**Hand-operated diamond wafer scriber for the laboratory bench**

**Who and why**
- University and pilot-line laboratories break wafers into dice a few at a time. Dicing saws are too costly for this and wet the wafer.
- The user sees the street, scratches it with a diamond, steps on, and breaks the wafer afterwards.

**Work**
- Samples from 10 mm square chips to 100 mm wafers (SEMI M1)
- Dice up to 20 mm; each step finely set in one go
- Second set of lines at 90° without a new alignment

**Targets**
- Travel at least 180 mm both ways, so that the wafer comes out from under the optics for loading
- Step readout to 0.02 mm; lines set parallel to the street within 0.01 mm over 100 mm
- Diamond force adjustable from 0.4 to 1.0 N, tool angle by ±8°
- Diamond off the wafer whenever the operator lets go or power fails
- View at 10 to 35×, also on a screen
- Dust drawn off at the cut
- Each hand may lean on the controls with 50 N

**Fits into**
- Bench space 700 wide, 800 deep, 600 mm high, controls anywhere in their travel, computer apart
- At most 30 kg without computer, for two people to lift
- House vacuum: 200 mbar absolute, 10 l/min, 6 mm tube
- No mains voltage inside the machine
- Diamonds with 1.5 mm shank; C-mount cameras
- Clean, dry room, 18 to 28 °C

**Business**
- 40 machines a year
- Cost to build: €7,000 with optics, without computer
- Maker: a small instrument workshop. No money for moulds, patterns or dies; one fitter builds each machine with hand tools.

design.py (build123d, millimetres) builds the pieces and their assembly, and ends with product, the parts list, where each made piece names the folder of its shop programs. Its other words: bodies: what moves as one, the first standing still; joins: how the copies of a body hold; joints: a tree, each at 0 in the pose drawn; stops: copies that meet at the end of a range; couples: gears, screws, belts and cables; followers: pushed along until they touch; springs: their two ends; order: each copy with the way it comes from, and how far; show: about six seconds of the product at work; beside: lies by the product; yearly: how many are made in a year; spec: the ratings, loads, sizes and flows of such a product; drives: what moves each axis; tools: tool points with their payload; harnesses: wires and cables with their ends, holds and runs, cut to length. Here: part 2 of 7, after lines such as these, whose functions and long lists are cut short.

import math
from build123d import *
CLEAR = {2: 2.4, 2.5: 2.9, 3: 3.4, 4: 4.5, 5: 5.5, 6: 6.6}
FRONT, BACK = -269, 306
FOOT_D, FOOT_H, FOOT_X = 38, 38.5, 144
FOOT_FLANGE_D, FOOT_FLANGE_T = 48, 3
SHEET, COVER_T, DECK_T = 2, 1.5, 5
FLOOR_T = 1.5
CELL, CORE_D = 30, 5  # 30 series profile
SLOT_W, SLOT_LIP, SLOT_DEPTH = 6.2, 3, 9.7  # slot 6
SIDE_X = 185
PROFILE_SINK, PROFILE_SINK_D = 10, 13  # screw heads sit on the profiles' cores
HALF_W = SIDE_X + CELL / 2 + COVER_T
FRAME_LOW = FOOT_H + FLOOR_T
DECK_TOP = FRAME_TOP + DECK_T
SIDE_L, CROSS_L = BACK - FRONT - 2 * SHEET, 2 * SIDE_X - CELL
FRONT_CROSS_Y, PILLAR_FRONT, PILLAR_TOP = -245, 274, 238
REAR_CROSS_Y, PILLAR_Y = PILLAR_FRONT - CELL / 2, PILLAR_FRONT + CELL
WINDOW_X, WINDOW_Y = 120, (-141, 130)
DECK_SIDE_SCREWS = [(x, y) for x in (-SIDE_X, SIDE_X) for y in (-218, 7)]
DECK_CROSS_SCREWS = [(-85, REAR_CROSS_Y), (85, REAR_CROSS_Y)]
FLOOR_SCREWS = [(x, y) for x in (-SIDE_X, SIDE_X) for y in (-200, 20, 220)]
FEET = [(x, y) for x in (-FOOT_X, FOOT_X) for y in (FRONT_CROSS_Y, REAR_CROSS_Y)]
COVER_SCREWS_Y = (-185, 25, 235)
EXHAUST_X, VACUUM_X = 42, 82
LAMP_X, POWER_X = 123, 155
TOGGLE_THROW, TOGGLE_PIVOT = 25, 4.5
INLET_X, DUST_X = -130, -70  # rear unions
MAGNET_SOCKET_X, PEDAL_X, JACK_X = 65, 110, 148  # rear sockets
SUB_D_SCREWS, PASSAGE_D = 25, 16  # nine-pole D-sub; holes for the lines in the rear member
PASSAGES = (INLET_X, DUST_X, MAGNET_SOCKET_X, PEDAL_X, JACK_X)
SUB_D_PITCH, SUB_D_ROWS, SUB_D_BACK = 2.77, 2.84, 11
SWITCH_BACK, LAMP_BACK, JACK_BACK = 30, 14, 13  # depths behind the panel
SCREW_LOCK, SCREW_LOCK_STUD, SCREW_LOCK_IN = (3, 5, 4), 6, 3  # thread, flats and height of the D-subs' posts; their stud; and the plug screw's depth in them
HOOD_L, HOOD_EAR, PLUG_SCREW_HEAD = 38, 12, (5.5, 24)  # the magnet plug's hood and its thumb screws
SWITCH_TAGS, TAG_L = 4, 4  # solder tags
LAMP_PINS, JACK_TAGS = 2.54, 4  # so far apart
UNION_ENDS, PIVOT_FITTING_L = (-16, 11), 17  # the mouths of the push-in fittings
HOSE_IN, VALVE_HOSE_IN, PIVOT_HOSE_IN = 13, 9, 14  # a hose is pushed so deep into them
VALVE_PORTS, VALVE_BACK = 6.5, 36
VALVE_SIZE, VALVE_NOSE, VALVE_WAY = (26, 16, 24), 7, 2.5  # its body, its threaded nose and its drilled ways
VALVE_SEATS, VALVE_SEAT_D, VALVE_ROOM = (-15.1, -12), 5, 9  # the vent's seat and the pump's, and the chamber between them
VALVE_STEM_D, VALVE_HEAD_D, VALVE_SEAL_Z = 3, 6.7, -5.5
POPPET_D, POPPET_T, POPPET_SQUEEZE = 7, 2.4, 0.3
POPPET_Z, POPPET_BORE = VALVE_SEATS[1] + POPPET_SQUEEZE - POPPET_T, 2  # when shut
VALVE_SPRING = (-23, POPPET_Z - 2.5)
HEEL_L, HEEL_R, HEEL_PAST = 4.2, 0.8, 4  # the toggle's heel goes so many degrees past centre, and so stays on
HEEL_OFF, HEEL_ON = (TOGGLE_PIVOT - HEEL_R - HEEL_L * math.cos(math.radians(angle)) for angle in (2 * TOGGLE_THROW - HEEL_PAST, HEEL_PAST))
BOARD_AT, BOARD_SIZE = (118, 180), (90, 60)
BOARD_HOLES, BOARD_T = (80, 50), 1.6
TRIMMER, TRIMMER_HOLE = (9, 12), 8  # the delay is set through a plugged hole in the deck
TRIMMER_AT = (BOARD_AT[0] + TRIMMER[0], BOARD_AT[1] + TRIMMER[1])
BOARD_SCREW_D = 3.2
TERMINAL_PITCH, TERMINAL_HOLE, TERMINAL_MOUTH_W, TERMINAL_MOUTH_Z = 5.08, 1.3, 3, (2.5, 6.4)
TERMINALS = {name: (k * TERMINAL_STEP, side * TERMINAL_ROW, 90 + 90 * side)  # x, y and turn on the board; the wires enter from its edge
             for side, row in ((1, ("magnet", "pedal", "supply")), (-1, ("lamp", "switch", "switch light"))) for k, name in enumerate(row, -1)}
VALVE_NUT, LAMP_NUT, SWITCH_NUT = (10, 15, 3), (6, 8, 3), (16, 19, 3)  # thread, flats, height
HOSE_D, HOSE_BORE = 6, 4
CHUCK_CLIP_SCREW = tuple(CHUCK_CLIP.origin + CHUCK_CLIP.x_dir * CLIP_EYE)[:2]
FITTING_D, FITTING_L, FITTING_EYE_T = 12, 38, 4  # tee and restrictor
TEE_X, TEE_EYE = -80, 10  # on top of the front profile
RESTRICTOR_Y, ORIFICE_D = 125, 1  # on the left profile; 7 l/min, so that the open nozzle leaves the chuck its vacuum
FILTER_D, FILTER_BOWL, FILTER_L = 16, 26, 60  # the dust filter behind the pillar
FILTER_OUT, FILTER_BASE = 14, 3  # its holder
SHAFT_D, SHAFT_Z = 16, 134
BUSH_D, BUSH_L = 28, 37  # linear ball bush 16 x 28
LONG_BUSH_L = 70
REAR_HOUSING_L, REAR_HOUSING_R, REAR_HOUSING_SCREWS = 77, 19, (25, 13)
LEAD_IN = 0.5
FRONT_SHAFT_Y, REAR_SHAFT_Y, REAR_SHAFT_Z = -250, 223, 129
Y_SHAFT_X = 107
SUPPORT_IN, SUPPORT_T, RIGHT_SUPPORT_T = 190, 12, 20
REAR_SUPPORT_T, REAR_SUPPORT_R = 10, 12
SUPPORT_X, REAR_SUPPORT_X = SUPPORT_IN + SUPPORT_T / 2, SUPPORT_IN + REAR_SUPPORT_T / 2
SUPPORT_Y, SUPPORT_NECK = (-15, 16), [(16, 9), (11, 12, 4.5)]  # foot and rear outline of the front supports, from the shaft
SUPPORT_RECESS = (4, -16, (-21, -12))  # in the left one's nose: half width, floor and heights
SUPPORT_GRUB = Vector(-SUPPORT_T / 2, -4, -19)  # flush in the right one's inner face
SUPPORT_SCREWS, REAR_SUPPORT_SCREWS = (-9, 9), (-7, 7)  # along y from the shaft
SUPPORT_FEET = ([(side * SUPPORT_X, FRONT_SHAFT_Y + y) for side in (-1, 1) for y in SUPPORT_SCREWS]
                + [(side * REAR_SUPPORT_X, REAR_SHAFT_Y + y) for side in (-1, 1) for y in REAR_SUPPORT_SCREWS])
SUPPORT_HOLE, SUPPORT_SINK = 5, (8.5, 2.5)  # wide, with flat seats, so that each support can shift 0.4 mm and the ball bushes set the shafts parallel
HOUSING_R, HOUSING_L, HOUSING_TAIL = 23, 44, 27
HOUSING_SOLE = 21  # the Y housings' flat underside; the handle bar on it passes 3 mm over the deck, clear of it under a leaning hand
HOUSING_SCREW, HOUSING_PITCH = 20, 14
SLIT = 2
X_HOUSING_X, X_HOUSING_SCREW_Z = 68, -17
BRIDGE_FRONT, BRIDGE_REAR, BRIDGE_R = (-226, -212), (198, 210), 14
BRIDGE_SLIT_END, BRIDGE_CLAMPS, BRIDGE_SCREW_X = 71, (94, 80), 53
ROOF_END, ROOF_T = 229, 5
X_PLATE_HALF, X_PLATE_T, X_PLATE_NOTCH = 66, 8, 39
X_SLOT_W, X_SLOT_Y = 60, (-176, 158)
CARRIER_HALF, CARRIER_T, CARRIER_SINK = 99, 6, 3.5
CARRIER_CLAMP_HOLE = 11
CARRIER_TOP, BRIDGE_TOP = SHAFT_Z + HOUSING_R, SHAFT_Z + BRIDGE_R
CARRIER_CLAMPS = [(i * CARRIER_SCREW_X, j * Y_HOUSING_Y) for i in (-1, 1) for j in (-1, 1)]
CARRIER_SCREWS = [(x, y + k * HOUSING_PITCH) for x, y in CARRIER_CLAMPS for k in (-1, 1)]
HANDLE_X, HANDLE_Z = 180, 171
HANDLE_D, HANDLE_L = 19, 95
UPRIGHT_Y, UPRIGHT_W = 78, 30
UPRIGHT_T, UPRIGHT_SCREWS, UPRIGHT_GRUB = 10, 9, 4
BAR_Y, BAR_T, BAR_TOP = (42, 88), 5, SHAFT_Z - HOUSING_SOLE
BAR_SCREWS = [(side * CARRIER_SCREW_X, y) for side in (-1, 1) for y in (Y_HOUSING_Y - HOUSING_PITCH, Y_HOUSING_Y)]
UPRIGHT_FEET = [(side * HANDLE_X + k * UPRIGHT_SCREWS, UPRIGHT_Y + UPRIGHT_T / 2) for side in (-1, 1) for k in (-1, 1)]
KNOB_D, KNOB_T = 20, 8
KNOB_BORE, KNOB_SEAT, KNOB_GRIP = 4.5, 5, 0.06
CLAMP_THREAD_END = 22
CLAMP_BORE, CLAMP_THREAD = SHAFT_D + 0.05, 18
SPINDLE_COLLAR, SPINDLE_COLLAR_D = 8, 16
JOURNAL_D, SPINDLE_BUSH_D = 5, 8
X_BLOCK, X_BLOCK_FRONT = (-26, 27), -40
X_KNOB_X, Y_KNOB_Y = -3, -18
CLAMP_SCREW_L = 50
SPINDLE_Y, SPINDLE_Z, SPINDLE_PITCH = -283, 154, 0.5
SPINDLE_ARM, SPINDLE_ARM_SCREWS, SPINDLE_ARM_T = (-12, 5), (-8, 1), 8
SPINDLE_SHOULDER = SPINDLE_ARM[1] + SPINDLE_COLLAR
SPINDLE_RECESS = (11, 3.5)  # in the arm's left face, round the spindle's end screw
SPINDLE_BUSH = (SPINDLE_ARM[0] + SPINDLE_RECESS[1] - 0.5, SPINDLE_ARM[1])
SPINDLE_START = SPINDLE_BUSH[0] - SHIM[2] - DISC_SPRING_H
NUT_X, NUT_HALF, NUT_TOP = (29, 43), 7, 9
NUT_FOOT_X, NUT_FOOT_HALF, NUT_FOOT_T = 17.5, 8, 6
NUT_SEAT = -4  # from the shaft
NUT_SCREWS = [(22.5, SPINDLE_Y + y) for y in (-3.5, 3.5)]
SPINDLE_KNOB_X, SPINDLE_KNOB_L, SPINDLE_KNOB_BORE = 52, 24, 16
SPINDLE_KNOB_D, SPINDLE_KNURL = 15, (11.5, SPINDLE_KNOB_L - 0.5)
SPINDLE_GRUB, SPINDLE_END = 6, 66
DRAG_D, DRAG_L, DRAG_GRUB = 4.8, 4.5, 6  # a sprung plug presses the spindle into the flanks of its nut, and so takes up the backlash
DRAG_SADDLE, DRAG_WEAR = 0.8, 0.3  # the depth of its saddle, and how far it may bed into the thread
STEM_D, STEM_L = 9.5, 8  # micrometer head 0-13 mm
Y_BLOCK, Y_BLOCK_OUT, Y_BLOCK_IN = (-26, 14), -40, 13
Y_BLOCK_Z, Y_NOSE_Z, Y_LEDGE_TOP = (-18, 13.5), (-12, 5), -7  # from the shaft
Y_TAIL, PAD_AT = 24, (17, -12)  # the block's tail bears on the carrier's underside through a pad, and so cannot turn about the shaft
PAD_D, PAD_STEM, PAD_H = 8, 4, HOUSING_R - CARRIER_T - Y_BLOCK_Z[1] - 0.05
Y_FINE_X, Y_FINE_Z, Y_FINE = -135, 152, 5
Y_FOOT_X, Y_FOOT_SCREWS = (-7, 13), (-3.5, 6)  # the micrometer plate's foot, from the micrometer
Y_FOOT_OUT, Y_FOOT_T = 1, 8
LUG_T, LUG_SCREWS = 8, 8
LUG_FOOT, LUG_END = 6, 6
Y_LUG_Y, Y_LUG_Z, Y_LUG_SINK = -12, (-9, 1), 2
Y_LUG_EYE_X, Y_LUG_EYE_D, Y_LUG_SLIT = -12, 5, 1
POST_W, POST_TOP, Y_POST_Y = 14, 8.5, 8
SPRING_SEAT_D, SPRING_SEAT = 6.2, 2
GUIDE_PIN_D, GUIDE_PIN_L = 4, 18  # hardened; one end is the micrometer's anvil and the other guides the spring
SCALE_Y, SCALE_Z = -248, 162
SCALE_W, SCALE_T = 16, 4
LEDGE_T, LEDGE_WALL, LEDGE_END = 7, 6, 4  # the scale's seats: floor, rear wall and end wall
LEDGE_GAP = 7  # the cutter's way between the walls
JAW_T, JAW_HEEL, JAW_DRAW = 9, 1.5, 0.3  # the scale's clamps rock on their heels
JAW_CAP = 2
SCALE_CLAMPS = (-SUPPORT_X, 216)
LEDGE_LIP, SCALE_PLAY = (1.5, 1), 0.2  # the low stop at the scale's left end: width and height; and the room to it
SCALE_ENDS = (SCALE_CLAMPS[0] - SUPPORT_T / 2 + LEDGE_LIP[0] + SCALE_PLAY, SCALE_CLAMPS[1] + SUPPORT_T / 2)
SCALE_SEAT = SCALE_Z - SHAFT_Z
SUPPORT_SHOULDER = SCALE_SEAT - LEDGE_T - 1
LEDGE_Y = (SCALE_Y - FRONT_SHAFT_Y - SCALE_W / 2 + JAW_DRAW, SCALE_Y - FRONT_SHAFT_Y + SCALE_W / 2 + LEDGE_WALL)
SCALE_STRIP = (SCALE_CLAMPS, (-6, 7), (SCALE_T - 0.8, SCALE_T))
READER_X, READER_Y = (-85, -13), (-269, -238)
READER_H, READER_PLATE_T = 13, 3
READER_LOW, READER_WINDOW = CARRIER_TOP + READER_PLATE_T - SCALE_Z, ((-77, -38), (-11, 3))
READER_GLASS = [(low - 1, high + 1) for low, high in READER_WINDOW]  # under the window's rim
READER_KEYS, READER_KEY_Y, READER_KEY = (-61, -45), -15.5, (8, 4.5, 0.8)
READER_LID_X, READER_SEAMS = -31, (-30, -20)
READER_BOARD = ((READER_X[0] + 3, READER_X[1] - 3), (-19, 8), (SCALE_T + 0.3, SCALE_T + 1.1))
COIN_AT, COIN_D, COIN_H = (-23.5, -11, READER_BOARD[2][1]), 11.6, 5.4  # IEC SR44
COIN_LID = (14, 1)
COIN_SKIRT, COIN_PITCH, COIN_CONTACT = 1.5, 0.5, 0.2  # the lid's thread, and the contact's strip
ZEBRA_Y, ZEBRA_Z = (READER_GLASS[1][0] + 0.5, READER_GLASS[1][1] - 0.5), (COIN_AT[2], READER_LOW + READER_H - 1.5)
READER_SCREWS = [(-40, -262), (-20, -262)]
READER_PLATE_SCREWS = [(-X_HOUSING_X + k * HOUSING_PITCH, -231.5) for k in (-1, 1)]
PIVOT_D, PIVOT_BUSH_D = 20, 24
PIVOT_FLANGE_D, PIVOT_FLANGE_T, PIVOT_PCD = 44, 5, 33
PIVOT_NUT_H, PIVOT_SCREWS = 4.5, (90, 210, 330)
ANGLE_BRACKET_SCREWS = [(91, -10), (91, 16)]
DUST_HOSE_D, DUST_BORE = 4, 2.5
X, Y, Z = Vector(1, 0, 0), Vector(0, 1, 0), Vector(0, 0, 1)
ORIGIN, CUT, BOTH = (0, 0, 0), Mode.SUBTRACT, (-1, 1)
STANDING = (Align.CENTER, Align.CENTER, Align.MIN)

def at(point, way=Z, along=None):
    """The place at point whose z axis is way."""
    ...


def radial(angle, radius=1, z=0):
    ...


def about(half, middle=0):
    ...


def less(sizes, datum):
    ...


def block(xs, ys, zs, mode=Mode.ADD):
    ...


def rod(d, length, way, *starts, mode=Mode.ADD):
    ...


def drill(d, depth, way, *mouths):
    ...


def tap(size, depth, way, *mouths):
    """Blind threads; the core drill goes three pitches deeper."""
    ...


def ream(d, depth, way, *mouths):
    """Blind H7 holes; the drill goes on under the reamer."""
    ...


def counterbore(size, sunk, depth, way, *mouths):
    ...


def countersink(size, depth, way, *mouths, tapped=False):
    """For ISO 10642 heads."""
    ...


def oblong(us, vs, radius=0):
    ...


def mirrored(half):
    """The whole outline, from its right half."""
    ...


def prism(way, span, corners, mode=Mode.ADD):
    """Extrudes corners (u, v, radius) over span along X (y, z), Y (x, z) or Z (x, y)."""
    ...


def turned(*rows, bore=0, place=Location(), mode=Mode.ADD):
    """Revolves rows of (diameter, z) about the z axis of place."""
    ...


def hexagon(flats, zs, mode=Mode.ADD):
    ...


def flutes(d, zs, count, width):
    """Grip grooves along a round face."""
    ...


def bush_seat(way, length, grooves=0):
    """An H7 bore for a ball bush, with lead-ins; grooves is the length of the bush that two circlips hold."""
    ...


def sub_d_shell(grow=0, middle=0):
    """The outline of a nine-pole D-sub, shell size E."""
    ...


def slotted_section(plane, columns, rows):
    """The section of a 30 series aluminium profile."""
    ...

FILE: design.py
# ---- Base
def make_side_profile():
    """Along y from its front end; the counterbores face -x."""
    with BuildPart() as profile:
        extrude(slotted_section(Plane.XZ, 1, 2), amount=SIDE_L, dir=Y)
        drill(6, 12, Y, *((0, y, z) for y in (0, SIDE_L - 12) for z in about(CELL / 2)))
        for d, depth in ((CLEAR[6], CELL), (PROFILE_SINK_D, PROFILE_SINK)):
            drill(d, depth, X, *((-CELL / 2, y - FRONT - SHEET, z) for y in (FRONT_CROSS_Y, REAR_CROSS_Y) for z in about(CELL / 2)))
    return profile.part


def make_front_profile():
    with BuildPart() as profile:
        extrude(slotted_section(Plane.YZ, 1, 1), amount=CROSS_L / 2, both=True)
        drill(6, 18, X, (-CROSS_L / 2, 0, 0), (CROSS_L / 2 - 18, 0, 0))
    return profile.part


def make_rear_profile():
    with BuildPart() as profile:
        extrude(slotted_section(Plane.YZ, 1, 2), amount=CROSS_L / 2, both=True)
        drill(6, 18, X, *((x, 0, z) for x in (-CROSS_L / 2, CROSS_L / 2 - 18) for z in about(CELL / 2)))
        for d, depth in ((CLEAR[5], CELL), (PROFILE_SINK_D, PROFILE_SINK)):  # the pillar's bolts bear on the core
            drill(d, depth, Y, *((x, -CELL / 2, z) for x in about(CELL / 2) for z in about(CELL / 2)))
        drill(PASSAGE_D, CELL, Y, *((x, -CELL / 2, 0) for x in PASSAGES))
    return profile.part


def make_pillar():
    height = PILLAR_TOP - FRAME_LOW
    with BuildPart() as pillar:
        extrude(slotted_section(Plane.XY, 2, 2), amount=height)
        drill(6, 20, -Z, *((x, y, height) for x in about(CELL / 2) for y in about(CELL / 2)))
    return pillar.part


def make_floor():
    with BuildPart() as floor:
        block(about(HALF_W), (FRONT, BACK), (0, FLOOR_T))
        drill(CLEAR[5], FLOOR_T, Z, *((x, y, 0) for x, y in FLOOR_SCREWS))
        drill(CLEAR[6], FLOOR_T, Z, *((x, y, 0) for x, y in FEET))
        drill(CLEAR[4], FLOOR_T, Z, (*CHUCK_CLIP_SCREW, 0))
        with Locations(BOARD_AT), GridLocations(*BOARD_HOLES, 2, 2):
            Hole(CLEAR[3] / 2)
    return floor.part


def make_deck():
    notch = CELL + 0.5
    with BuildPart() as deck:
        prism(Z, (0, DECK_T), mirrored([(HALF_W, FRONT), (HALF_W, BACK), (notch, BACK), (notch, PILLAR_FRONT - 0.5, 2)]))
        prism(Z, (0, DECK_T), oblong(about(WINDOW_X), WINDOW_Y, 10), CUT)  # the chuck's drop tube travels through here
        countersink(5, DECK_T, -Z, *((x, y, DECK_T) for x, y in DECK_SIDE_SCREWS + DECK_CROSS_SCREWS))
        for d, depth in ((SUPPORT_HOLE, DECK_T), SUPPORT_SINK):
            drill(d, depth, Z, *((x, y, 0) for x, y in SUPPORT_FEET))
        drill(TRIMMER_HOLE, DECK_T, Z, (*TRIMMER_AT, 0))
    return deck.part


def make_side_cover():
    with BuildPart() as cover:
        block(about(COVER_T / 2), (FRONT + SHEET, BACK - SHEET), about(CELL))
        drill(CLEAR[3], COVER_T, X, *((-COVER_T / 2, y, -CELL / 2) for y in COVER_SCREWS_Y))
    return cover.part


def make_front_panel():
    with BuildPart() as panel:
        block(about(HALF_W), (0, SHEET), about(CELL))
        drill(CLEAR[6], SHEET, Y, *((x, 0, z) for x in about(SIDE_X) for z in about(CELL / 2)))
        for x, d in ((EXHAUST_X, 10.2), (VACUUM_X, 10.2), (LAMP_X, 6.2), (POWER_X, 16.2)):
            drill(d, SHEET, Y, (x, 0, CELL / 2))
    return panel.part


def rear_panel(side):
    """A rear panel, with its flange on the pillar"""
    corners = [(HALF_W, 0), (HALF_W, SHEET), (CELL + SHEET, SHEET, SHEET), (CELL + SHEET, 26), (CELL, 26), (CELL, 0, 2 * SHEET)]
    prism(Z, about(CELL), [(side * u, *rest) for u, *rest in corners])
    drill(CLEAR[6], SHEET, Y, *((side * SIDE_X, 0, z) for z in about(CELL / 2)))
    drill(CLEAR[5], SHEET, X * side, (side * CELL, CELL / 2, 0))


def make_vacuum_panel():
    with BuildPart() as panel:
        rear_panel(-1)
        drill(12.2, SHEET, Y, (INLET_X, 0, 0), (DUST_X, 0, 0))
    return panel.part


def make_socket_panel():
    with BuildPart() as panel:
        rear_panel(1)
        drill(8.2, SHEET, Y, (JACK_X, 0, 0))
        for x in (MAGNET_SOCKET_X, PEDAL_X):
            prism(Y, (0, SHEET), [(u, -v, radius) for u, v, radius in sub_d_shell(0.9, x)], CUT)
            drill(3.2, SHEET, Y, *((u, 0, 0) for u in about(SUB_D_SCREWS / 2, x)))
    return panel.part


def make_foot():
    with BuildPart() as foot:
        turned((FOOT_D - 4, 0), (FOOT_D, 2), (FOOT_D, FOOT_H), (6, FOOT_H), (6, FOOT_H + 10))
        flutes(FOOT_D, (7, FOOT_H), 30, 2.5)
        rod(FOOT_FLANGE_D, FOOT_FLANGE_T, -Z, (0, 0, FOOT_H))
    return foot.part


def make_toggle_valve():
    """A 3/2 poppet valve: pump on the left, outlet on the right, vent below. The panel's face is z = 0, as for the other panel parts."""
    (width, height, depth), (vent, pump), guide, bore = VALVE_SIZE, VALVE_SEATS, VALVE_STEM_D + 0.05, VALVE_HEAD_D + 0.1
    with BuildPart() as valve:
        block(about(width / 2), about(height / 2), (-SHEET - depth, -SHEET))
        rod(VALVE_NUT[0], VALVE_NOSE + SHEET, Z, (0, 0, -SHEET))
        rod(11, VALVE_BACK - SHEET - depth, Z, *((x, 0, -VALVE_BACK) for x in about(VALVE_PORTS)))
        drill(HOSE_D + 0.1, VALVE_HOSE_IN, Z, *((x, 0, -VALVE_BACK) for x in about(VALVE_PORTS)))
        turned((VALVE_SEAT_D, VALVE_SPRING[0]), (VALVE_SEAT_D, vent), (VALVE_ROOM, vent), (VALVE_ROOM, pump), (VALVE_SEAT_D, pump), (VALVE_SEAT_D, pump + 4),
               (guide, pump + 4), (guide, -3), (bore, -3), (bore, 1.5), (6.1, 1.5), (6.1, VALVE_NOSE), mode=CUT)
        drill(VALVE_STEM_D + 1.6, 1.4, Z, (0, 0, VALVE_SEAL_Z - 0.7))
        block(about(1.1), (0, 3.95), (-1, TOGGLE_PIVOT), CUT)  # room for the heel
        for side, z in ((-1, pump + 2.2), (1, sum(VALVE_SEATS) / 2)):
            drill(VALVE_WAY, VALVE_BACK + z + 1.5, Z, (side * VALVE_PORTS, 0, -VALVE_BACK))
            drill(VALVE_WAY + 0.1, VALVE_PORTS, X * side, (0, 0, z))
        drill(VALVE_WAY, height, -Y, (0, 0, vent - 2))
        drill(1.5, VALVE_NUT[0] - 1.5, X, (0.75 - VALVE_NUT[0] / 2, 0, TOGGLE_PIVOT))
    return valve.part


def make_toggle_lever():
    """About its pin; the heel behind the ball pushes the stem in."""
    heel = Plane(Rot(TOGGLE_THROW - HEEL_PAST, 0, 0))
    with BuildPart() as lever:
        Sphere(3)
        turned((2.8, 0), (4, 15), (2.8, 16))
        rod(1.45, 8, X, (-4, 0, 0))
        with Locations(heel.location * Pos(0, 0, -HEEL_L)):
            Box(2, 2 * HEEL_R, HEEL_L, align=STANDING)
            Cylinder(HEEL_R, 2, rotation=(0, 90, 0))
    return lever.part


def make_valve_stem():
    """As it stands when shut; the rubber poppet is buttoned into its groove."""
    collar, top = VALVE_SPRING[1], POPPET_Z + POPPET_T
    with BuildPart() as stem:
        turned((VALVE_STEM_D, collar - 1.5), (VALVE_STEM_D, collar), (4.4, collar), (4.4, collar + 0.6), (VALVE_STEM_D, collar + 0.6), (VALVE_STEM_D, POPPET_Z), (POPPET_BORE, POPPET_Z),
               (POPPET_BORE, top), (VALVE_STEM_D, top), (VALVE_STEM_D, HEEL_OFF - 1.5), (VALVE_HEAD_D, HEEL_OFF - 1.5), (VALVE_HEAD_D, HEEL_OFF))
    return stem.part


def make_power_switch():
    """Two tags for its contact, and two for its light."""
    with BuildPart() as switch:
        turned((13, -SWITCH_BACK), (13, -16), (16, -16), (16, 0), (18, 0), (18, 0.8), (16, 1.8))
        drill(13.1, 6, -Z, (0, 0, 1.8))
        with Locations((0, 0, -SWITCH_BACK - TAG_L / 2)), PolarLocations(SWITCH_TAGS, 4, 45):
            Box(0.5, 2.8, TAG_L)
    return switch.part


def make_power_button():
    with BuildPart() as button:
        turned((13, -2.7), (13, 1.6), (12, 2.1))
    return button.part


def make_lamp():
    with BuildPart() as lamp:
        turned((5, -LAMP_BACK), (5, -10), (6, -10), (6, 0), (8, 0), (7, 2.5), (3, 2.5), (2.6, 3.3), (1.4, 3.9))
        rod(0.8, TAG_L, -Z, *((x, 0, -LAMP_BACK) for x in about(LAMP_PINS / 2)))
    return lamp.part


def make_bulkhead_union():
    inner, outer = UNION_ENDS
    with BuildPart() as union:
        turned((12, inner), (12, 9), (10.5, 9), (10.5, outer))
        hexagon(14, (0, 4))
        drill(6.1, outer - inner, Z, (0, 0, inner))
    return union.part


def make_supply_socket():
    with BuildPart() as socket:
        turned((6.5, -JACK_BACK), (6.5, -8), (8, -8), (8, 0), (10, 0), (10, 2))
        turned((5.6, -9), (5.6, 2), bore=2, mode=CUT)
    return socket.part


def make_sub_d_socket():
    """Mounted from behind the panel."""
    with BuildPart() as socket:
        prism(Z, (-SHEET - 4, -SHEET), oblong(about(15.4), about(6.25), 1))
        prism(Z, (-SUB_D_BACK, 6 - SHEET), sub_d_shell())
        rod(1.2, TAG_L, -Z, *((k * SUB_D_PITCH / 2, (-1) ** k * SUB_D_ROWS / 2, -SUB_D_BACK) for k in range(-4, 5)))
        drill(3, 4, -Z, *((x, 0, -SHEET) for x in about(SUB_D_SCREWS / 2)))
    return socket.part


def make_screw_lock():
    """Holds a D-sub to the panel, and takes the thumb screw of its plug."""
    size, flats, height = SCREW_LOCK
    with BuildPart() as post:
        hexagon(flats, (0, height))
        rod(size, SCREW_LOCK_STUD, -Z, ORIGIN)
        drill(size, SCREW_LOCK_IN + 0.5, -Z, (0, 0, height))
    return post.part


def make_magnet_plug():
    """Its hood clamps the cable's sheath, and its ears bear on the screw locks."""
    face = SCREW_LOCK[2]
    with BuildPart() as plug:
        prism(Y, about(7.5), mirrored([(15.5, face), (15.5, HOOD_EAR), (9.3, HOOD_EAR), (9.3, 28, 3), (6, HOOD_L)]))
        prism(Z, (0, face), sub_d_shell(0.6))
        prism(Z, (0, face), sub_d_shell(-0.02), CUT)
        drill(CLEAR[3], HOOD_EAR, Z, *((x, 0, 0) for x in about(SUB_D_SCREWS / 2)))
    return plug.part


def make_plug_screw():
    """z = 0 under its head."""
    d, length = PLUG_SCREW_HEAD
    with BuildPart() as screw:
        rod(SCREW_LOCK[0], HOOD_EAR - SCREW_LOCK[2] + SCREW_LOCK_IN, -Z, ORIGIN)
        turned((d, 0), (d, length - 0.5), (d - 1, length))
        flutes(d, (length / 2, length), 12, 0.8)
    return screw.part


def inline_body():
    """A push-in fitting along y, with its fixing eye at -x."""
    rod(FITTING_D, FITTING_L, Y, (0, -FITTING_L / 2, 0))
    block((-TEE_EYE - 4, -3), about(4), (-FITTING_D / 2, FITTING_EYE_T - FITTING_D / 2))
    drill(CLEAR[3], FITTING_EYE_T, Z, (-TEE_EYE, 0, -FITTING_D / 2))


def make_hose_tee():
    with BuildPart() as tee:
        inline_body()
        rod(FITTING_D, FITTING_L / 2, X, ORIGIN)
        drill(HOSE_D + 0.1, FITTING_L, Y, (0, -FITTING_L / 2, 0))
        drill(HOSE_D, FITTING_L / 2, X, ORIGIN)
    return tee.part


def make_restrictor():
    with BuildPart() as restrictor:
        inline_body()
        for side in BOTH:
            turned((ORIFICE_D, 0), (ORIFICE_D, 1), (4, 3), (4, 6), (HOSE_D + 0.1, 6), (HOSE_D + 0.1, FITTING_L / 2), place=at(ORIGIN, Y * side), mode=CUT)
    return restrictor.part


def make_dust_filter():
    """About its middle; the dust comes in at the top, and stays in the clear bowl."""
    bowl, end = FILTER_BOWL / 2, FILTER_L / 2
    half = [(FILTER_D, bowl), (FILTER_D + 2, bowl), (FILTER_D + 2, bowl + 6), (11, bowl + 7), (11, end - 2), (8, end - 2), (8, end - 1), (10.5, end - 1), (10.5, end)]
    with BuildPart() as case:
        turned(*((d, -z) for d, z in reversed(half)), *half, bore=3)
        drill(FILTER_D - 3, FILTER_BOWL, Z, (0, 0, -bowl))
        drill(DUST_HOSE_D + 0.1, HOSE_IN, -Z, (0, 0, end))
        drill(HOSE_D + 0.1, HOSE_IN, Z, (0, 0, -end))
    return case.part


def make_filter_thimble():
    """A porous thimble over the outlet."""
    with BuildPart() as element:
        rod(9, FILTER_BOWL - 4, Z, (0, 0, -FILTER_BOWL / 2))
        drill(5, FILTER_BOWL - 6, Z, (0, 0, -FILTER_BOWL / 2))
    return element.part


def make_filter_holder():
    """About the filter, which snaps in from +y."""
    zs, mouth = about(FILTER_BOWL / 2 - 0.2), FILTER_D / 2 - 0.5
    with BuildPart() as holder:
        rod(FILTER_D + 3, 2 * zs[1], Z, (0, 0, zs[0]))
        block(about(6), (-FILTER_OUT, 0), zs)
        drill(FILTER_D, 2 * zs[1], Z, (0, 0, zs[0]))
        prism(Z, zs, mirrored([(4.5, FILTER_BASE - FILTER_OUT), (4.5, 0), (mouth, 0), (mouth, 3.5), (mouth + 4, FILTER_D)]), CUT)
        drill(CLEAR[4], FILTER_OUT, -Y, ORIGIN)
    return holder.part


def make_slot_cover():
    """Cover strip for slot 6; the profile's face is y = 0."""
    half = SLOT_W / 2
    leg = [(half, 0), (half, SLOT_LIP), (half + 0.4, SLOT_LIP), (half - 0.2, 5), (half - 0.6, 5), (half - 0.6, 0.2)]
    with BuildPart() as cover:
        prism(Z, (0, PILLAR_TOP - DECK_TOP), mirrored([(half, -0.6), (half + 0.6, 0), *leg]))
    return cover.part


def make_hole_plug():
    """z = 0 under the deck."""
    with BuildPart() as plug:
        turned((TRIMMER_HOLE - 1, -2), (TRIMMER_HOLE + 0.8, 0), (TRIMMER_HOLE, 0), (TRIMMER_HOLE, DECK_T), (TRIMMER_HOLE + 3, DECK_T), (TRIMMER_HOLE + 2, DECK_T + 1))
        drill(TRIMMER_HOLE - 2.4, DECK_T + 2, -Z, (0, 0, DECK_T))
    return plug.part


def make_driver_board():
    with BuildPart() as board:
        Box(*BOARD_SIZE, BOARD_T, align=STANDING)
        with GridLocations(*BOARD_HOLES, 2, 2):
            Hole(BOARD_SCREW_D / 2)
        drill(TERMINAL_HOLE, BOARD_T, Z, *((u, y, 0) for x, y, _ in TERMINALS.values() for u in about(TERMINAL_PITCH / 2, x)))
    return board.part


# ---- XY stage
def shaft_seat(xs):
    """An H7 bore along x; the shaft enters from the left."""
    turned((SHAFT_D + 2 * LEAD_IN, xs[0]), (SHAFT_D, xs[0] + LEAD_IN), (SHAFT_D, xs[1]), place=at(ORIGIN, X), mode=CUT)

def front_support(xs, nose, clamp, ledge_end):
    """About the front shaft, over its screws in the deck. nose is its front outline, and clamp the x of the scale's clamp."""
    (front, rear), low, under, top = LEDGE_Y, DECK_TOP - SHAFT_Z, SCALE_SEAT - LEDGE_T, SCALE_SEAT + SCALE_T
    prism(X, xs, [(SUPPORT_Y[1], low), *SUPPORT_NECK, (SUPPORT_NECK[-1][0], under, 4.5), (rear, under), (rear, top), (front, top), (front, SUPPORT_SHOULDER), *nose, (SUPPORT_Y[0], low)])
    block((xs[0], ledge_end), LEDGE_Y, (under, top))
    block((xs[0], clamp + SUPPORT_T / 2), (front, rear - LEDGE_WALL), (SCALE_SEAT, top), CUT)
    shaft_seat(xs)
    drill(5, SUPPORT_Y[1], Y, ORIGIN)
    tap(4, 9, Z, *((0, y, low) for y in SUPPORT_SCREWS))
    tap(3, 8, Y, (clamp, front, SCALE_SEAT - LEDGE_T / 2))


def make_left_support():
    half, floor, zs = SUPPORT_RECESS
    with BuildPart() as support:
        front_support(about(SUPPORT_T / 2), [(-23, SUPPORT_SHOULDER, 4), (-23, -10, 10)], 0, SUPPORT_T / 2)
        block((-SUPPORT_T / 2, LEDGE_LIP[0] - SUPPORT_T / 2), (LEDGE_Y[0], LEDGE_Y[1] - LEDGE_WALL - LEDGE_GAP), (SCALE_SEAT, SCALE_SEAT + LEDGE_LIP[1]))
        prism(Y, (-HOUSING_R, floor), oblong(about(half), zs, 2.5), CUT)
    return support.part


def make_right_support():
    """Its ledge reaches past the deck, and ends in a stop for the scale."""
    end = SCALE_ENDS[1] - SUPPORT_X
    with BuildPart() as support:
        front_support((-SUPPORT_T / 2, RIGHT_SUPPORT_T - SUPPORT_T / 2), [(-16, SUPPORT_SHOULDER), (-16, 13, 4.5), (-28, 7, 6), (-28, -2, 10)], SCALE_CLAMPS[1] - SUPPORT_X, end + LEDGE_END)
        block((end - LEDGE_GAP, end), LEDGE_Y, (SCALE_SEAT, SCALE_SEAT + SCALE_T), CUT)
        tap(3, 5, X, SUPPORT_GRUB)
    return support.part


def make_rear_support():
    low = DECK_TOP - REAR_SHAFT_Z
    with BuildPart() as support:
        block(about(REAR_SUPPORT_T / 2), about(REAR_SUPPORT_R), (low, 0))
        rod(2 * REAR_SUPPORT_R, REAR_SUPPORT_T, X, (-REAR_SUPPORT_T / 2, 0, 0))
        shaft_seat(about(REAR_SUPPORT_T / 2))
        drill(4, REAR_SUPPORT_R, Y, ORIGIN)
        tap(4, 9, Z, *((0, y, low) for y in REAR_SUPPORT_SCREWS))
    return support.part


def bridge_wall(ys, low):
    """The wall that grips both Y shafts in slit bores and takes the X plate's tails; z = 0 at the shafts."""
    thick, middle = ys[1] - ys[0], sum(ys) / 2
    prism(Y, ys, mirrored([(low, -HOUSING_R), (low + 9, -BRIDGE_R, 6), (Y_SHAFT_X, -BRIDGE_R), (Y_SHAFT_X, BRIDGE_R)]))
    rod(2 * BRIDGE_R, thick, Y, *((x, ys[0], 0) for x in about(Y_SHAFT_X)))
    drill(SHAFT_D, thick, Y, *((x, ys[0], 0) for x in about(Y_SHAFT_X)))
    for side in BOTH:
        block((side * BRIDGE_SLIT_END, side * Y_SHAFT_X), ys, about(SLIT / 2), CUT)
        drill(SLIT, thick, Y, (side * BRIDGE_SLIT_END, ys[0], 0))
        block((side * (X_PLATE_NOTCH - 0.2), side * (X_PLATE_HALF + 0.2)), ys, (BRIDGE_R - X_PLATE_T, BRIDGE_R), CUT)
        counterbore(4, 4, BRIDGE_R, -Z, *((side * x, middle, BRIDGE_R) for x in BRIDGE_CLAMPS))
        tap(4, 8, -Z, *((side * x, middle, 0) for x in BRIDGE_CLAMPS))
        tap(4, 13.5, -Z, (side * BRIDGE_SCREW_X, middle, BRIDGE_R - X_PLATE_T))


def make_front_bridge():
    """y = 0 on its front face."""
    ys = less(BRIDGE_FRONT, BRIDGE_FRONT[0])
    with BuildPart() as bridge:
        bridge_wall(ys, X_HOUSING_X + HOUSING_L / 2)
        counterbore(4, 4.5, ys[1], -Y, *((x, ys[1], X_HOUSING_SCREW_Z) for side in BOTH for x in about(HOUSING_PITCH, side * X_HOUSING_X)))
        tap(3, 9, -Z, *((x, ys[1] / 2, BRIDGE_R) for x in SPINDLE_ARM_SCREWS))
    return bridge.part


def make_rear_bridge():
    """y = 0 on its front face. Two wings roof the rear shaft; the seat between them takes the rear housing"""
    ys, (roof, seat) = less(BRIDGE_REAR, BRIDGE_REAR[0]), less((ROOF_END, REAR_SHAFT_Y - REAR_HOUSING_R), BRIDGE_REAR[0])
    with BuildPart() as bridge:
        bridge_wall(ys, X_PLATE_HALF)
        for side in BOTH:
            block((side * (X_PLATE_HALF + 0.2), side * (Y_SHAFT_X + BRIDGE_R)), (ys[1], roof), (BRIDGE_R - ROOF_T, BRIDGE_R))
        block(about(X_PLATE_NOTCH), (seat, roof), about(HOUSING_R), CUT)
        countersink(4, seat, Y, *((x, 0, z) for x in about(REAR_HOUSING_SCREWS[0]) for z in about(REAR_HOUSING_SCREWS[1], REAR_SHAFT_Z - SHAFT_Z)))
    return bridge.part


def make_rear_housing():
    """About the rear shaft. Its long ball bush is the X table's third bearing"""
    half, low = REAR_HOUSING_R, SHAFT_Z - HOUSING_R - REAR_SHAFT_Z
    with BuildPart() as housing:
        prism(X, about(REAR_HOUSING_L / 2), [(-half, low), (half, low, 12), (half, half, 12), (-half, half)])
        bush_seat(X, REAR_HOUSING_L, LONG_BUSH_L)
        tap(4, 7.2, Y, *((x, -half, z) for x in about(REAR_HOUSING_SCREWS[0]) for z in about(REAR_HOUSING_SCREWS[1])))
    return housing.part


def make_x_plate():
    with BuildPart() as plate:
        block(about(X_PLATE_HALF), (BRIDGE_FRONT[0], ROOF_END), (-X_PLATE_T, 0))
        for ys in (BRIDGE_FRONT, (BRIDGE_REAR[0], ROOF_END)):
            block(about(X_PLATE_NOTCH), ys, (-X_PLATE_T, 0), CUT)
        counterbore(4, 4, X_PLATE_T, -Z, *((x, sum(ys) / 2, 0) for x in about(BRIDGE_SCREW_X) for ys in (BRIDGE_FRONT, BRIDGE_REAR)))
        drill(8, X_PLATE_T, -Z, *((x, y, 0) for x in about(X_PLATE_NOTCH - 2.5) for y in (BRIDGE_FRONT[1] - 2.5, BRIDGE_REAR[0] + 2.5)))  # corner reliefs
        with BuildSketch():
            with Locations((0, sum(X_SLOT_Y) / 2)):
                SlotOverall(X_SLOT_Y[1] - X_SLOT_Y[0], X_SLOT_W, rotation=90)
        extrude(amount=-X_PLATE_T, mode=CUT)
    return plate.part


def make_x_housing():
    back = BRIDGE_FRONT[0] - FRONT_SHAFT_Y
    with BuildPart() as housing:
        rod(2 * HOUSING_R, HOUSING_L, X, (-HOUSING_L / 2, 0, 0))
        block(about(HOUSING_L / 2), (0, back), about(HOUSING_R))
        bush_seat(X, HOUSING_L, BUSH_L)
        tap(4, 8, -Y, *((x, back, X_HOUSING_SCREW_Z) for x in about(HOUSING_PITCH)))
        tap(3, 7, -Z, *((x + X_HOUSING_X, y - FRONT_SHAFT_Y, HOUSING_R) for x, y in READER_PLATE_SCREWS))
    return housing.part


def make_y_housing():
    """About its shaft along y; the slit tail points to +x and lies under the carrier."""
    step = HOUSING_R - CARRIER_T
    with BuildPart() as housing:
        rod(2 * HOUSING_R, HOUSING_L, Y, (0, -HOUSING_L / 2, 0))
        block((0, HOUSING_TAIL), about(HOUSING_L / 2), (-HOUSING_R, step))
        block((0, HOUSING_TAIL), about(HOUSING_L / 2), (step, HOUSING_R), CUT)
        block(about(HOUSING_TAIL), about(HOUSING_L / 2), (-HOUSING_R, -HOUSING_SOLE), CUT)
        bush_seat(Y, HOUSING_L)
        block((0, HOUSING_TAIL), about(HOUSING_L / 2), about(SLIT / 2), CUT)
        tap(4, 10, -Z, *((HOUSING_SCREW, y, step) for y in about(HOUSING_PITCH)))
        drill(CLEAR[5], step, -Z, (HOUSING_SCREW, 0, step))
        drill(5, HOUSING_R, -Z, (HOUSING_SCREW, 0, 0))
        tap(5, 9, Z, *((HOUSING_SCREW, y, -HOUSING_SOLE) for y in about(HOUSING_PITCH)))
    return housing.part


def make_carrier():
    """z = 0 on its top."""
    with BuildPart() as carrier:
        block(about(Y_SHAFT_X), about(CARRIER_HALF), (-CARRIER_T, 0))
        drill(PIVOT_D, CARRIER_T, -Z, ORIGIN)
        drill(4, CARRIER_T, -Z, *(radial(angle, PIVOT_PCD / 2) for angle in PIVOT_SCREWS))
        counterbore(4, CARRIER_SINK, CARRIER_T, -Z, *((x, y, 0) for x, y in CARRIER_SCREWS + ANGLE_BRACKET_SCREWS))
        drill(CARRIER_CLAMP_HOLE, CARRIER_T, -Z, *((x, y, 0) for x, y in CARRIER_CLAMPS))
        tap(3, 8, X, *((-Y_SHAFT_X, y, -CARRIER_T / 2) for y in about(LUG_SCREWS, Y_LUG_Y)))
    return carrier.part


def make_handle_bar():
    with BuildPart() as bar:
        prism(Z, (-BAR_T, 0), oblong(about(HANDLE_X + UPRIGHT_W / 2), BAR_Y, 1))
        countersink(5, BAR_T, Z, *((x, y, -BAR_T) for x, y in BAR_SCREWS))
        countersink(4, BAR_T, Z, *((x, y, -BAR_T) for x, y in UPRIGHT_FEET))
    return bar.part


def make_upright():
    """About the handle; y = 0 on its front face."""
    with BuildPart() as upright:
        block(about(UPRIGHT_W / 2), (0, UPRIGHT_T), (BAR_TOP - HANDLE_Z, 0))
        rod(UPRIGHT_W, UPRIGHT_T, Y, ORIGIN)
        countersink(6, UPRIGHT_T, -Y, (0, UPRIGHT_T, 0))
        drill(3, UPRIGHT_W / 2, Z, (0, UPRIGHT_GRUB, 0))  # a grub screw locks the handle's screw
        tap(4, 9, Z, *((x, UPRIGHT_T / 2, BAR_TOP - HANDLE_Z) for x in about(UPRIGHT_SCREWS)))
    return upright.part


def make_handle():
    with BuildPart() as handle:
        turned((HANDLE_D, 0), (HANDLE_D, HANDLE_L - 0.5), (HANDLE_D - 1, HANDLE_L))
        tap(6, 12, Z, ORIGIN)
    return handle.part


def make_knob():
    with BuildPart() as knob:
        turned((KNOB_D - 1, 0), (KNOB_D, 0.5), (KNOB_D, KNOB_T - 0.5), (KNOB_D - 1, KNOB_T))
        drill(KNOB_BORE, KNOB_SEAT, Z, ORIGIN)
    return knob.part


def knob_pin(end):
    """Rows of the knurled end that a knob is pressed on."""
    return (KNOB_BORE + KNOB_GRIP, end - KNOB_SEAT), (KNOB_BORE + KNOB_GRIP, end - 0.8), (KNOB_BORE - 0.4, end - 0.3)


def make_clamp_screw():
    """Brass, to spare the shaft; its tip is z = 0, and the knob is pressed on the far end."""
    with BuildPart() as screw:
        turned((4.5, 0), (6, 0.75), (6, CLAMP_SCREW_L - KNOB_SEAT), *knob_pin(CLAMP_SCREW_L))
    return screw.part


def make_x_clamp_block():
    with BuildPart() as clamp:
        prism(X, X_BLOCK, [(13, -20), (13, 12), (-10, 12), (-17.5, 4, 9), (X_BLOCK_FRONT + 2, 4), (X_BLOCK_FRONT, 2), (X_BLOCK_FRONT, -14), (X_BLOCK_FRONT + 6, -20)])
        drill(CLAMP_BORE, X_BLOCK[1] - X_BLOCK[0], X, (X_BLOCK[0], 0, 0))
        drill(6, -X_BLOCK_FRONT, -Y, (X_KNOB_X, 0, 0))
        drill(CLEAR[6], -X_BLOCK_FRONT - CLAMP_THREAD_END, Y, (X_KNOB_X, X_BLOCK_FRONT, 0))
        prism(Z, (NUT_SEAT, SHAFT_D), [(NUT_FOOT_X, X_BLOCK_FRONT), (X_BLOCK[1], X_BLOCK_FRONT), (X_BLOCK[1], -21.4), (NUT_FOOT_X, -21.4, 3.5)], CUT)  # seat of the nut bracket
        tap(3, 7, -Z, *((x, y - FRONT_SHAFT_Y, NUT_SEAT) for x, y in NUT_SCREWS))
    return clamp.part


def make_nut_bracket():
    """About the X spindle; its foot stands on the clamp block."""
    low = SHAFT_Z + NUT_SEAT - SPINDLE_Z
    with BuildPart() as bracket:
        block((NUT_FOOT_X, NUT_X[1]), about(NUT_FOOT_HALF), (low, low + NUT_FOOT_T))
        block(NUT_X, about(NUT_HALF), (low, NUT_TOP))
        drill(6, NUT_X[1] - NUT_X[0], X, (NUT_X[0], 0, 0))
        drill(CLEAR[3], NUT_FOOT_T, Z, *((x, y - SPINDLE_Y, low) for x, y in NUT_SCREWS))
        tap(6, DRAG_GRUB + 2.5, Z, (sum(NUT_X) / 2, 0, low))
        drill(DRAG_D, -low, Z, (sum(NUT_X) / 2, 0, low))
    return bracket.part


def make_drag_plug():
    """z = 0 in the bottom of its saddle, which wraps the spindle along x."""
    d = DRAG_D - 0.1
    with BuildPart() as plug:
        turned((d - 0.4, -DRAG_L), (d, 0.2 - DRAG_L), (d, DRAG_SADDLE))
        drill(6, 2 * d, X, (-d, 0, 3))
    return plug.part


def make_spindle_arm():
    """About the X spindle; it reaches back over the clamp block to the front bridge."""
    low, end = BRIDGE_TOP - SPINDLE_Z, BRIDGE_FRONT[1] - 1 - SPINDLE_Y
    with BuildPart() as arm:
        prism(X, SPINDLE_ARM, [(end, low), (end, low + SPINDLE_ARM_T), (16, low + SPINDLE_ARM_T, 5.5), (8, 8), (-8, 8, 7.5), (-8, -8, 7.5), (8, -8), (11, low, 5.5)])
        for d, depth in ((SPINDLE_BUSH_D, SPINDLE_ARM[1] - SPINDLE_ARM[0]), SPINDLE_RECESS):
            drill(d, depth, X, (SPINDLE_ARM[0], 0, 0))
        counterbore(3, 3, SPINDLE_ARM_T, -Z, *((x, sum(BRIDGE_FRONT) / 2 - SPINDLE_Y, low + SPINDLE_ARM_T) for x in SPINDLE_ARM_SCREWS))
    return arm.part


def make_spindle_bush():
    """Pressed into the arm; its ends take the spindle's thrust both ways. z is the product's x, as for the spindle and its collar."""
    start, end = SPINDLE_BUSH
    with BuildPart() as bush:
        turned((SPINDLE_BUSH_D - 0.3, start), (SPINDLE_BUSH_D + 0.03, start + 0.5), (SPINDLE_BUSH_D + 0.03, end), bore=JOURNAL_D)
    return bush.part


def make_spindle_collar():
    """Only its boss touches the bush."""
    start, end, d = SPINDLE_ARM[1], SPINDLE_SHOULDER, SPINDLE_COLLAR_D
    with BuildPart() as collar:
        turned((SPINDLE_BUSH_D, start), (SPINDLE_BUSH_D, start + 1), (d - 1, start + 1), (d, start + 1.5), (d, end - 0.5), (d - 1, end), bore=JOURNAL_D)
        drill(3, d / 2, X, (0, 0, (start + end) / 2))
    return collar.part


def make_x_spindle():
    """M6 x 0.5; its journal passes through the nut, and the collar lies against the thread's end."""
    start, journal, seat = SPINDLE_START, JOURNAL_D - 0.04, JOURNAL_D - 0.02
    with BuildPart() as spindle:
        turned((journal, start), (journal, SPINDLE_SHOULDER), (6, SPINDLE_SHOULDER), (6, SPINDLE_KNOB_X - 0.5), (seat, SPINDLE_KNOB_X), (seat, SPINDLE_END))
        tap(3, 7, Z, (0, 0, start))
    return spindle.part


def make_spindle_knob():
    with BuildPart() as knob:
        turned((13, 0), (14, 0.5), (14, SPINDLE_KNURL[0] - 0.5), *((SPINDLE_KNOB_D, z) for z in SPINDLE_KNURL), (14, SPINDLE_KNOB_L))
        flutes(SPINDLE_KNOB_D, SPINDLE_KNURL, 60, 0.3)
        ream(JOURNAL_D, SPINDLE_KNOB_BORE, Z, ORIGIN)
        drill(4, 7, X, (0, 0, SPINDLE_GRUB))
    return knob.part


def make_y_clamp_block():
    """About the left Y shaft. The micrometer plate stands on the ledge in front, and the return spring sits in the post behind."""
    u, v, (low, high) = Y_FINE_X + Y_SHAFT_X, Y_FINE_Z - SHAFT_Z, Y_BLOCK_Z
    ledge = less(Y_FOOT_X, -u)
    under = [(Y_BLOCK_OUT, Y_NOSE_Z[1]), (Y_BLOCK_OUT, Y_NOSE_Z[0]), (ledge[0], low), (Y_BLOCK_IN, low), (Y_BLOCK_IN, -6, 9), (Y_TAIL, 5), (Y_TAIL, high)]
    with BuildPart() as clamp:
        prism(Y, (Y_BLOCK[0], Y_POST_Y), [*under, (-7, high), (-17, Y_NOSE_Z[1], 9)])
        prism(Y, (Y_POST_Y, Y_BLOCK[1]), [*under, (1, high, 9), (-9, v + 5), (u - 5, v + 5)])
        block(ledge, (Y_BLOCK[0] - STEM_L - Y_FOOT_OUT, Y_BLOCK[0]), (low, Y_LEDGE_TOP))
        drill(CLAMP_BORE, Y_BLOCK[1] - Y_BLOCK[0], Y, (0, Y_BLOCK[0], 0))
        drill(6, -Y_BLOCK_OUT, -X, (0, Y_KNOB_Y, 0))
        drill(CLEAR[6], -Y_BLOCK_OUT - CLAMP_THREAD_END, X, (Y_BLOCK_OUT, Y_KNOB_Y, 0))
        drill(SPRING_SEAT_D, SPRING_SEAT, Y, (u, Y_POST_Y, v))
        drill(PAD_STEM, PAD_STEM + 1, -Z, (*PAD_AT, high))
        drill(CLEAR[3], Y_LEDGE_TOP - low, Z, *((u + x, Y_BLOCK[0] - STEM_L / 2, low) for x in Y_FOOT_SCREWS))
    return clamp.part


def make_glide_pad():
    """Its stem is pressed into the Y clamp block."""
    tight = PAD_STEM + 0.08
    with BuildPart() as pad:
        turned((PAD_STEM - 0.4, -PAD_STEM), (tight, 0.6 - PAD_STEM), (tight, 0), (PAD_D, 0), (PAD_D, PAD_H - 0.5), (PAD_D - 1, PAD_H))
    return pad.part


def make_micrometer_plate():
    """About the Y micrometer; y = 0 on its front face."""
    low = SHAFT_Z + Y_LEDGE_TOP - Y_FINE_Z
    with BuildPart() as plate:
        block(Y_FOOT_X, (-Y_FOOT_OUT, STEM_L), (low, low + Y_FOOT_T))
        block((Y_FOOT_X[0], Y_FOOT_SCREWS[1] + 3), (0, STEM_L), (low, POST_TOP))
        drill(STEM_D, STEM_L, Y, ORIGIN)
        drill(3, POST_TOP, Z, (0, STEM_L / 2, 0))
        tap(3, 6, Z, *((x, STEM_L / 2, low) for x in Y_FOOT_SCREWS))
    return plate.part


def anvil_seat(x, z, way):
    """The pin's bore in a lug, with the spring's seat behind it and a grub screw from the lug's end."""
    drill(GUIDE_PIN_D, LUG_T, -Y, (x, LUG_T / 2, z))
    drill(SPRING_SEAT_D, SPRING_SEAT, -Y, (x, LUG_T / 2, z))
    drill(3, LUG_END, way, (x, -SPRING_SEAT / 2, z))


def make_y_lug():
    """From the carrier's upper left edge."""
    u, v = Y_FINE_X + Y_SHAFT_X, Y_FINE_Z - CARRIER_TOP
    with BuildPart() as lug:
        block((-LUG_FOOT, 0), about(LUG_SCREWS + 4), Y_LUG_Z)
        block((u - LUG_END, 0), about(LUG_T / 2), Y_LUG_Z)
        counterbore(3, Y_LUG_SINK, LUG_FOOT, X, *((-LUG_FOOT, y, -CARRIER_T / 2) for y in about(LUG_SCREWS)))
        drill(Y_LUG_EYE_D, LUG_T, -Y, (Y_LUG_EYE_X, LUG_T / 2, -CARRIER_T / 2))
        block(about(Y_LUG_SLIT / 2, Y_LUG_EYE_X), about(LUG_T / 2), (Y_LUG_Z[0], -CARRIER_T / 2), CUT)
        anvil_seat(u, v, -X)
    return lug.part


def make_scale_beam():
    with BuildPart() as beam:
        block(SCALE_ENDS, about(SCALE_W / 2), (0, SCALE_T))
        block(*SCALE_STRIP, CUT)
    return beam.part


def make_scale_strip():
    """The printed board, let into the beam, that the reader counts along."""
    with BuildPart() as strip:
        block(*SCALE_STRIP)
    return strip.part


def make_scale_clamp():
    """From the beam's lower front edge; it caps the beam's end, and presses it against the wall of its seat."""
    under = SCALE_T + SCALE_PLAY
    with BuildPart() as clamp:
        block(about(SUPPORT_T / 2), (-JAW_T, 0), (-LEDGE_T, under))
        block(about(SUPPORT_T / 2), (-JAW_T, SCALE_W), (under, under + JAW_CAP))
        block(about(SUPPORT_T / 2), (0, JAW_DRAW), (-LEDGE_T, JAW_HEEL - LEDGE_T))
        drill(CLEAR[3], JAW_T, -Y, (0, 0, -LEDGE_T / 2))
    return clamp.part


def reader_keys(mode=Mode.ADD):
    """The keys on their mat, which lies under the reader's top."""
    length, width, proud = READER_KEY
    mat = READER_LOW + READER_H - 2.5
    block((READER_KEYS[0] - length, READER_KEYS[-1] + length), about(width / 2 + 1, READER_KEY_Y), (mat - 1, mat), mode)
    with BuildSketch(Plane.XY.offset(mat), mode=Mode.PRIVATE) as keys:
        with Locations(*((x, READER_KEY_Y) for x in READER_KEYS)):
            SlotOverall(length, width)
    extrude(keys.sketch, amount=2.5 + proud, mode=mode)


def make_scale_reader():
    """z = 0 under the beam, as for its display."""
    ys, top = less(READER_Y, SCALE_Y), READER_LOW + READER_H
    with BuildPart() as reader:
        prism(Z, (READER_LOW, top), oblong(READER_X, ys, 3))
        fillet(reader.faces().sort_by(Axis.Z)[-1].edges(), 2.5)
        prism(Z, (READER_LOW, top - 4), oblong((READER_X[0] + 22, READER_LID_X), (ys[0] - 2, ys[0] + 4), 1.5))  # thumb rest
        for x in READER_SEAMS:  # of the cell's compartment
            block(about(0.3, x), (ys[0], ys[0] + 0.6), (READER_LOW, top), CUT)
        prism(Z, (top - 2, top + 1.5), oblong((READER_X[1] - 20, READER_X[1] - 3), (ys[1] - 7, ys[1] - 1), 1))  # data port
        block(READER_X, about(SCALE_W / 2 + 0.05), (-0.05, SCALE_T + 0.05), CUT)
        block(*READER_WINDOW, (top - 1.5, top), CUT)
        block(*READER_GLASS, (top - 1.5, top - 0.5), CUT)
        reader_keys(CUT)
        block(*READER_BOARD, CUT)
        for y in ZEBRA_Y:
            block(READER_WINDOW[0], about(0.5, y), ZEBRA_Z, CUT)
        block(*((low + 1, high - 1) for low, high in READER_BOARD[:2]), (COIN_AT[2], top - 4), CUT)
        turned((COIN_D + 0.8, 0), (COIN_D + 0.8, COIN_H - COIN_SKIRT), (COIN_LID[0], COIN_H - COIN_SKIRT), (COIN_LID[0], READER_H), place=Pos(COIN_AT), mode=CUT)
        drill(3, 6, Z, *((x, y - SCALE_Y, READER_LOW) for x, y in READER_SCREWS))
    return reader.part


def make_scale_board():
    """Its electrodes face the strip below; the counter chip and the pad for the cell's minus pole lie on top."""
    with BuildPart() as board:
        block(*READER_BOARD)
        block(about(4, sum(READER_WINDOW[0]) / 2), about(4, sum(READER_WINDOW[1]) / 2), (COIN_AT[2], COIN_AT[2] + 1))
    return board.part


def make_scale_cell():
    with BuildPart() as cell:
        turned((COIN_D - 2.6, 0), (COIN_D - 2.6, 0.4), (COIN_D, 0.4), (COIN_D, COIN_H))
    return cell.part


def make_cell_contact():
    """About the cell; soldered to the board, it springs against the can, which is the plus pole."""
    rim, t = COIN_D / 2, COIN_CONTACT
    with BuildPart() as contact:
        prism(Y, about(1), [(rim + 3, 0), (rim + 3, t), (rim + 0.3 + t, t), (rim, 3), (rim + t, 3.7), (rim, 3.7), (rim - t, 3), (rim + 0.3, 0)])
    return contact.part


def make_cell_lid():
    d, thick = COIN_LID
    with BuildPart() as lid:
        turned((d, -COIN_SKIRT), (d, thick - 0.4), (d - 0.8, thick))
        drill(COIN_D + 0.2, COIN_SKIRT, -Z, ORIGIN)
        block(about(3), about(0.5), (thick - 0.4, thick), CUT)
    return lid.part


def make_scale_display():
    top = READER_LOW + READER_H
    with BuildPart() as display:
        block(*READER_GLASS, (top - 1.5, top - 0.5))
    return display.part


def make_display_contact():
    """A strip of conductive rubber, squeezed between board and display."""
    with BuildPart() as strip:
        block(READER_WINDOW[0], about(0.45), (ZEBRA_Z[0] - 0.25, ZEBRA_Z[1] + 0.25))
    return strip.part


def make_scale_keypad():
    with BuildPart() as keypad:
        reader_keys()
    return keypad.part
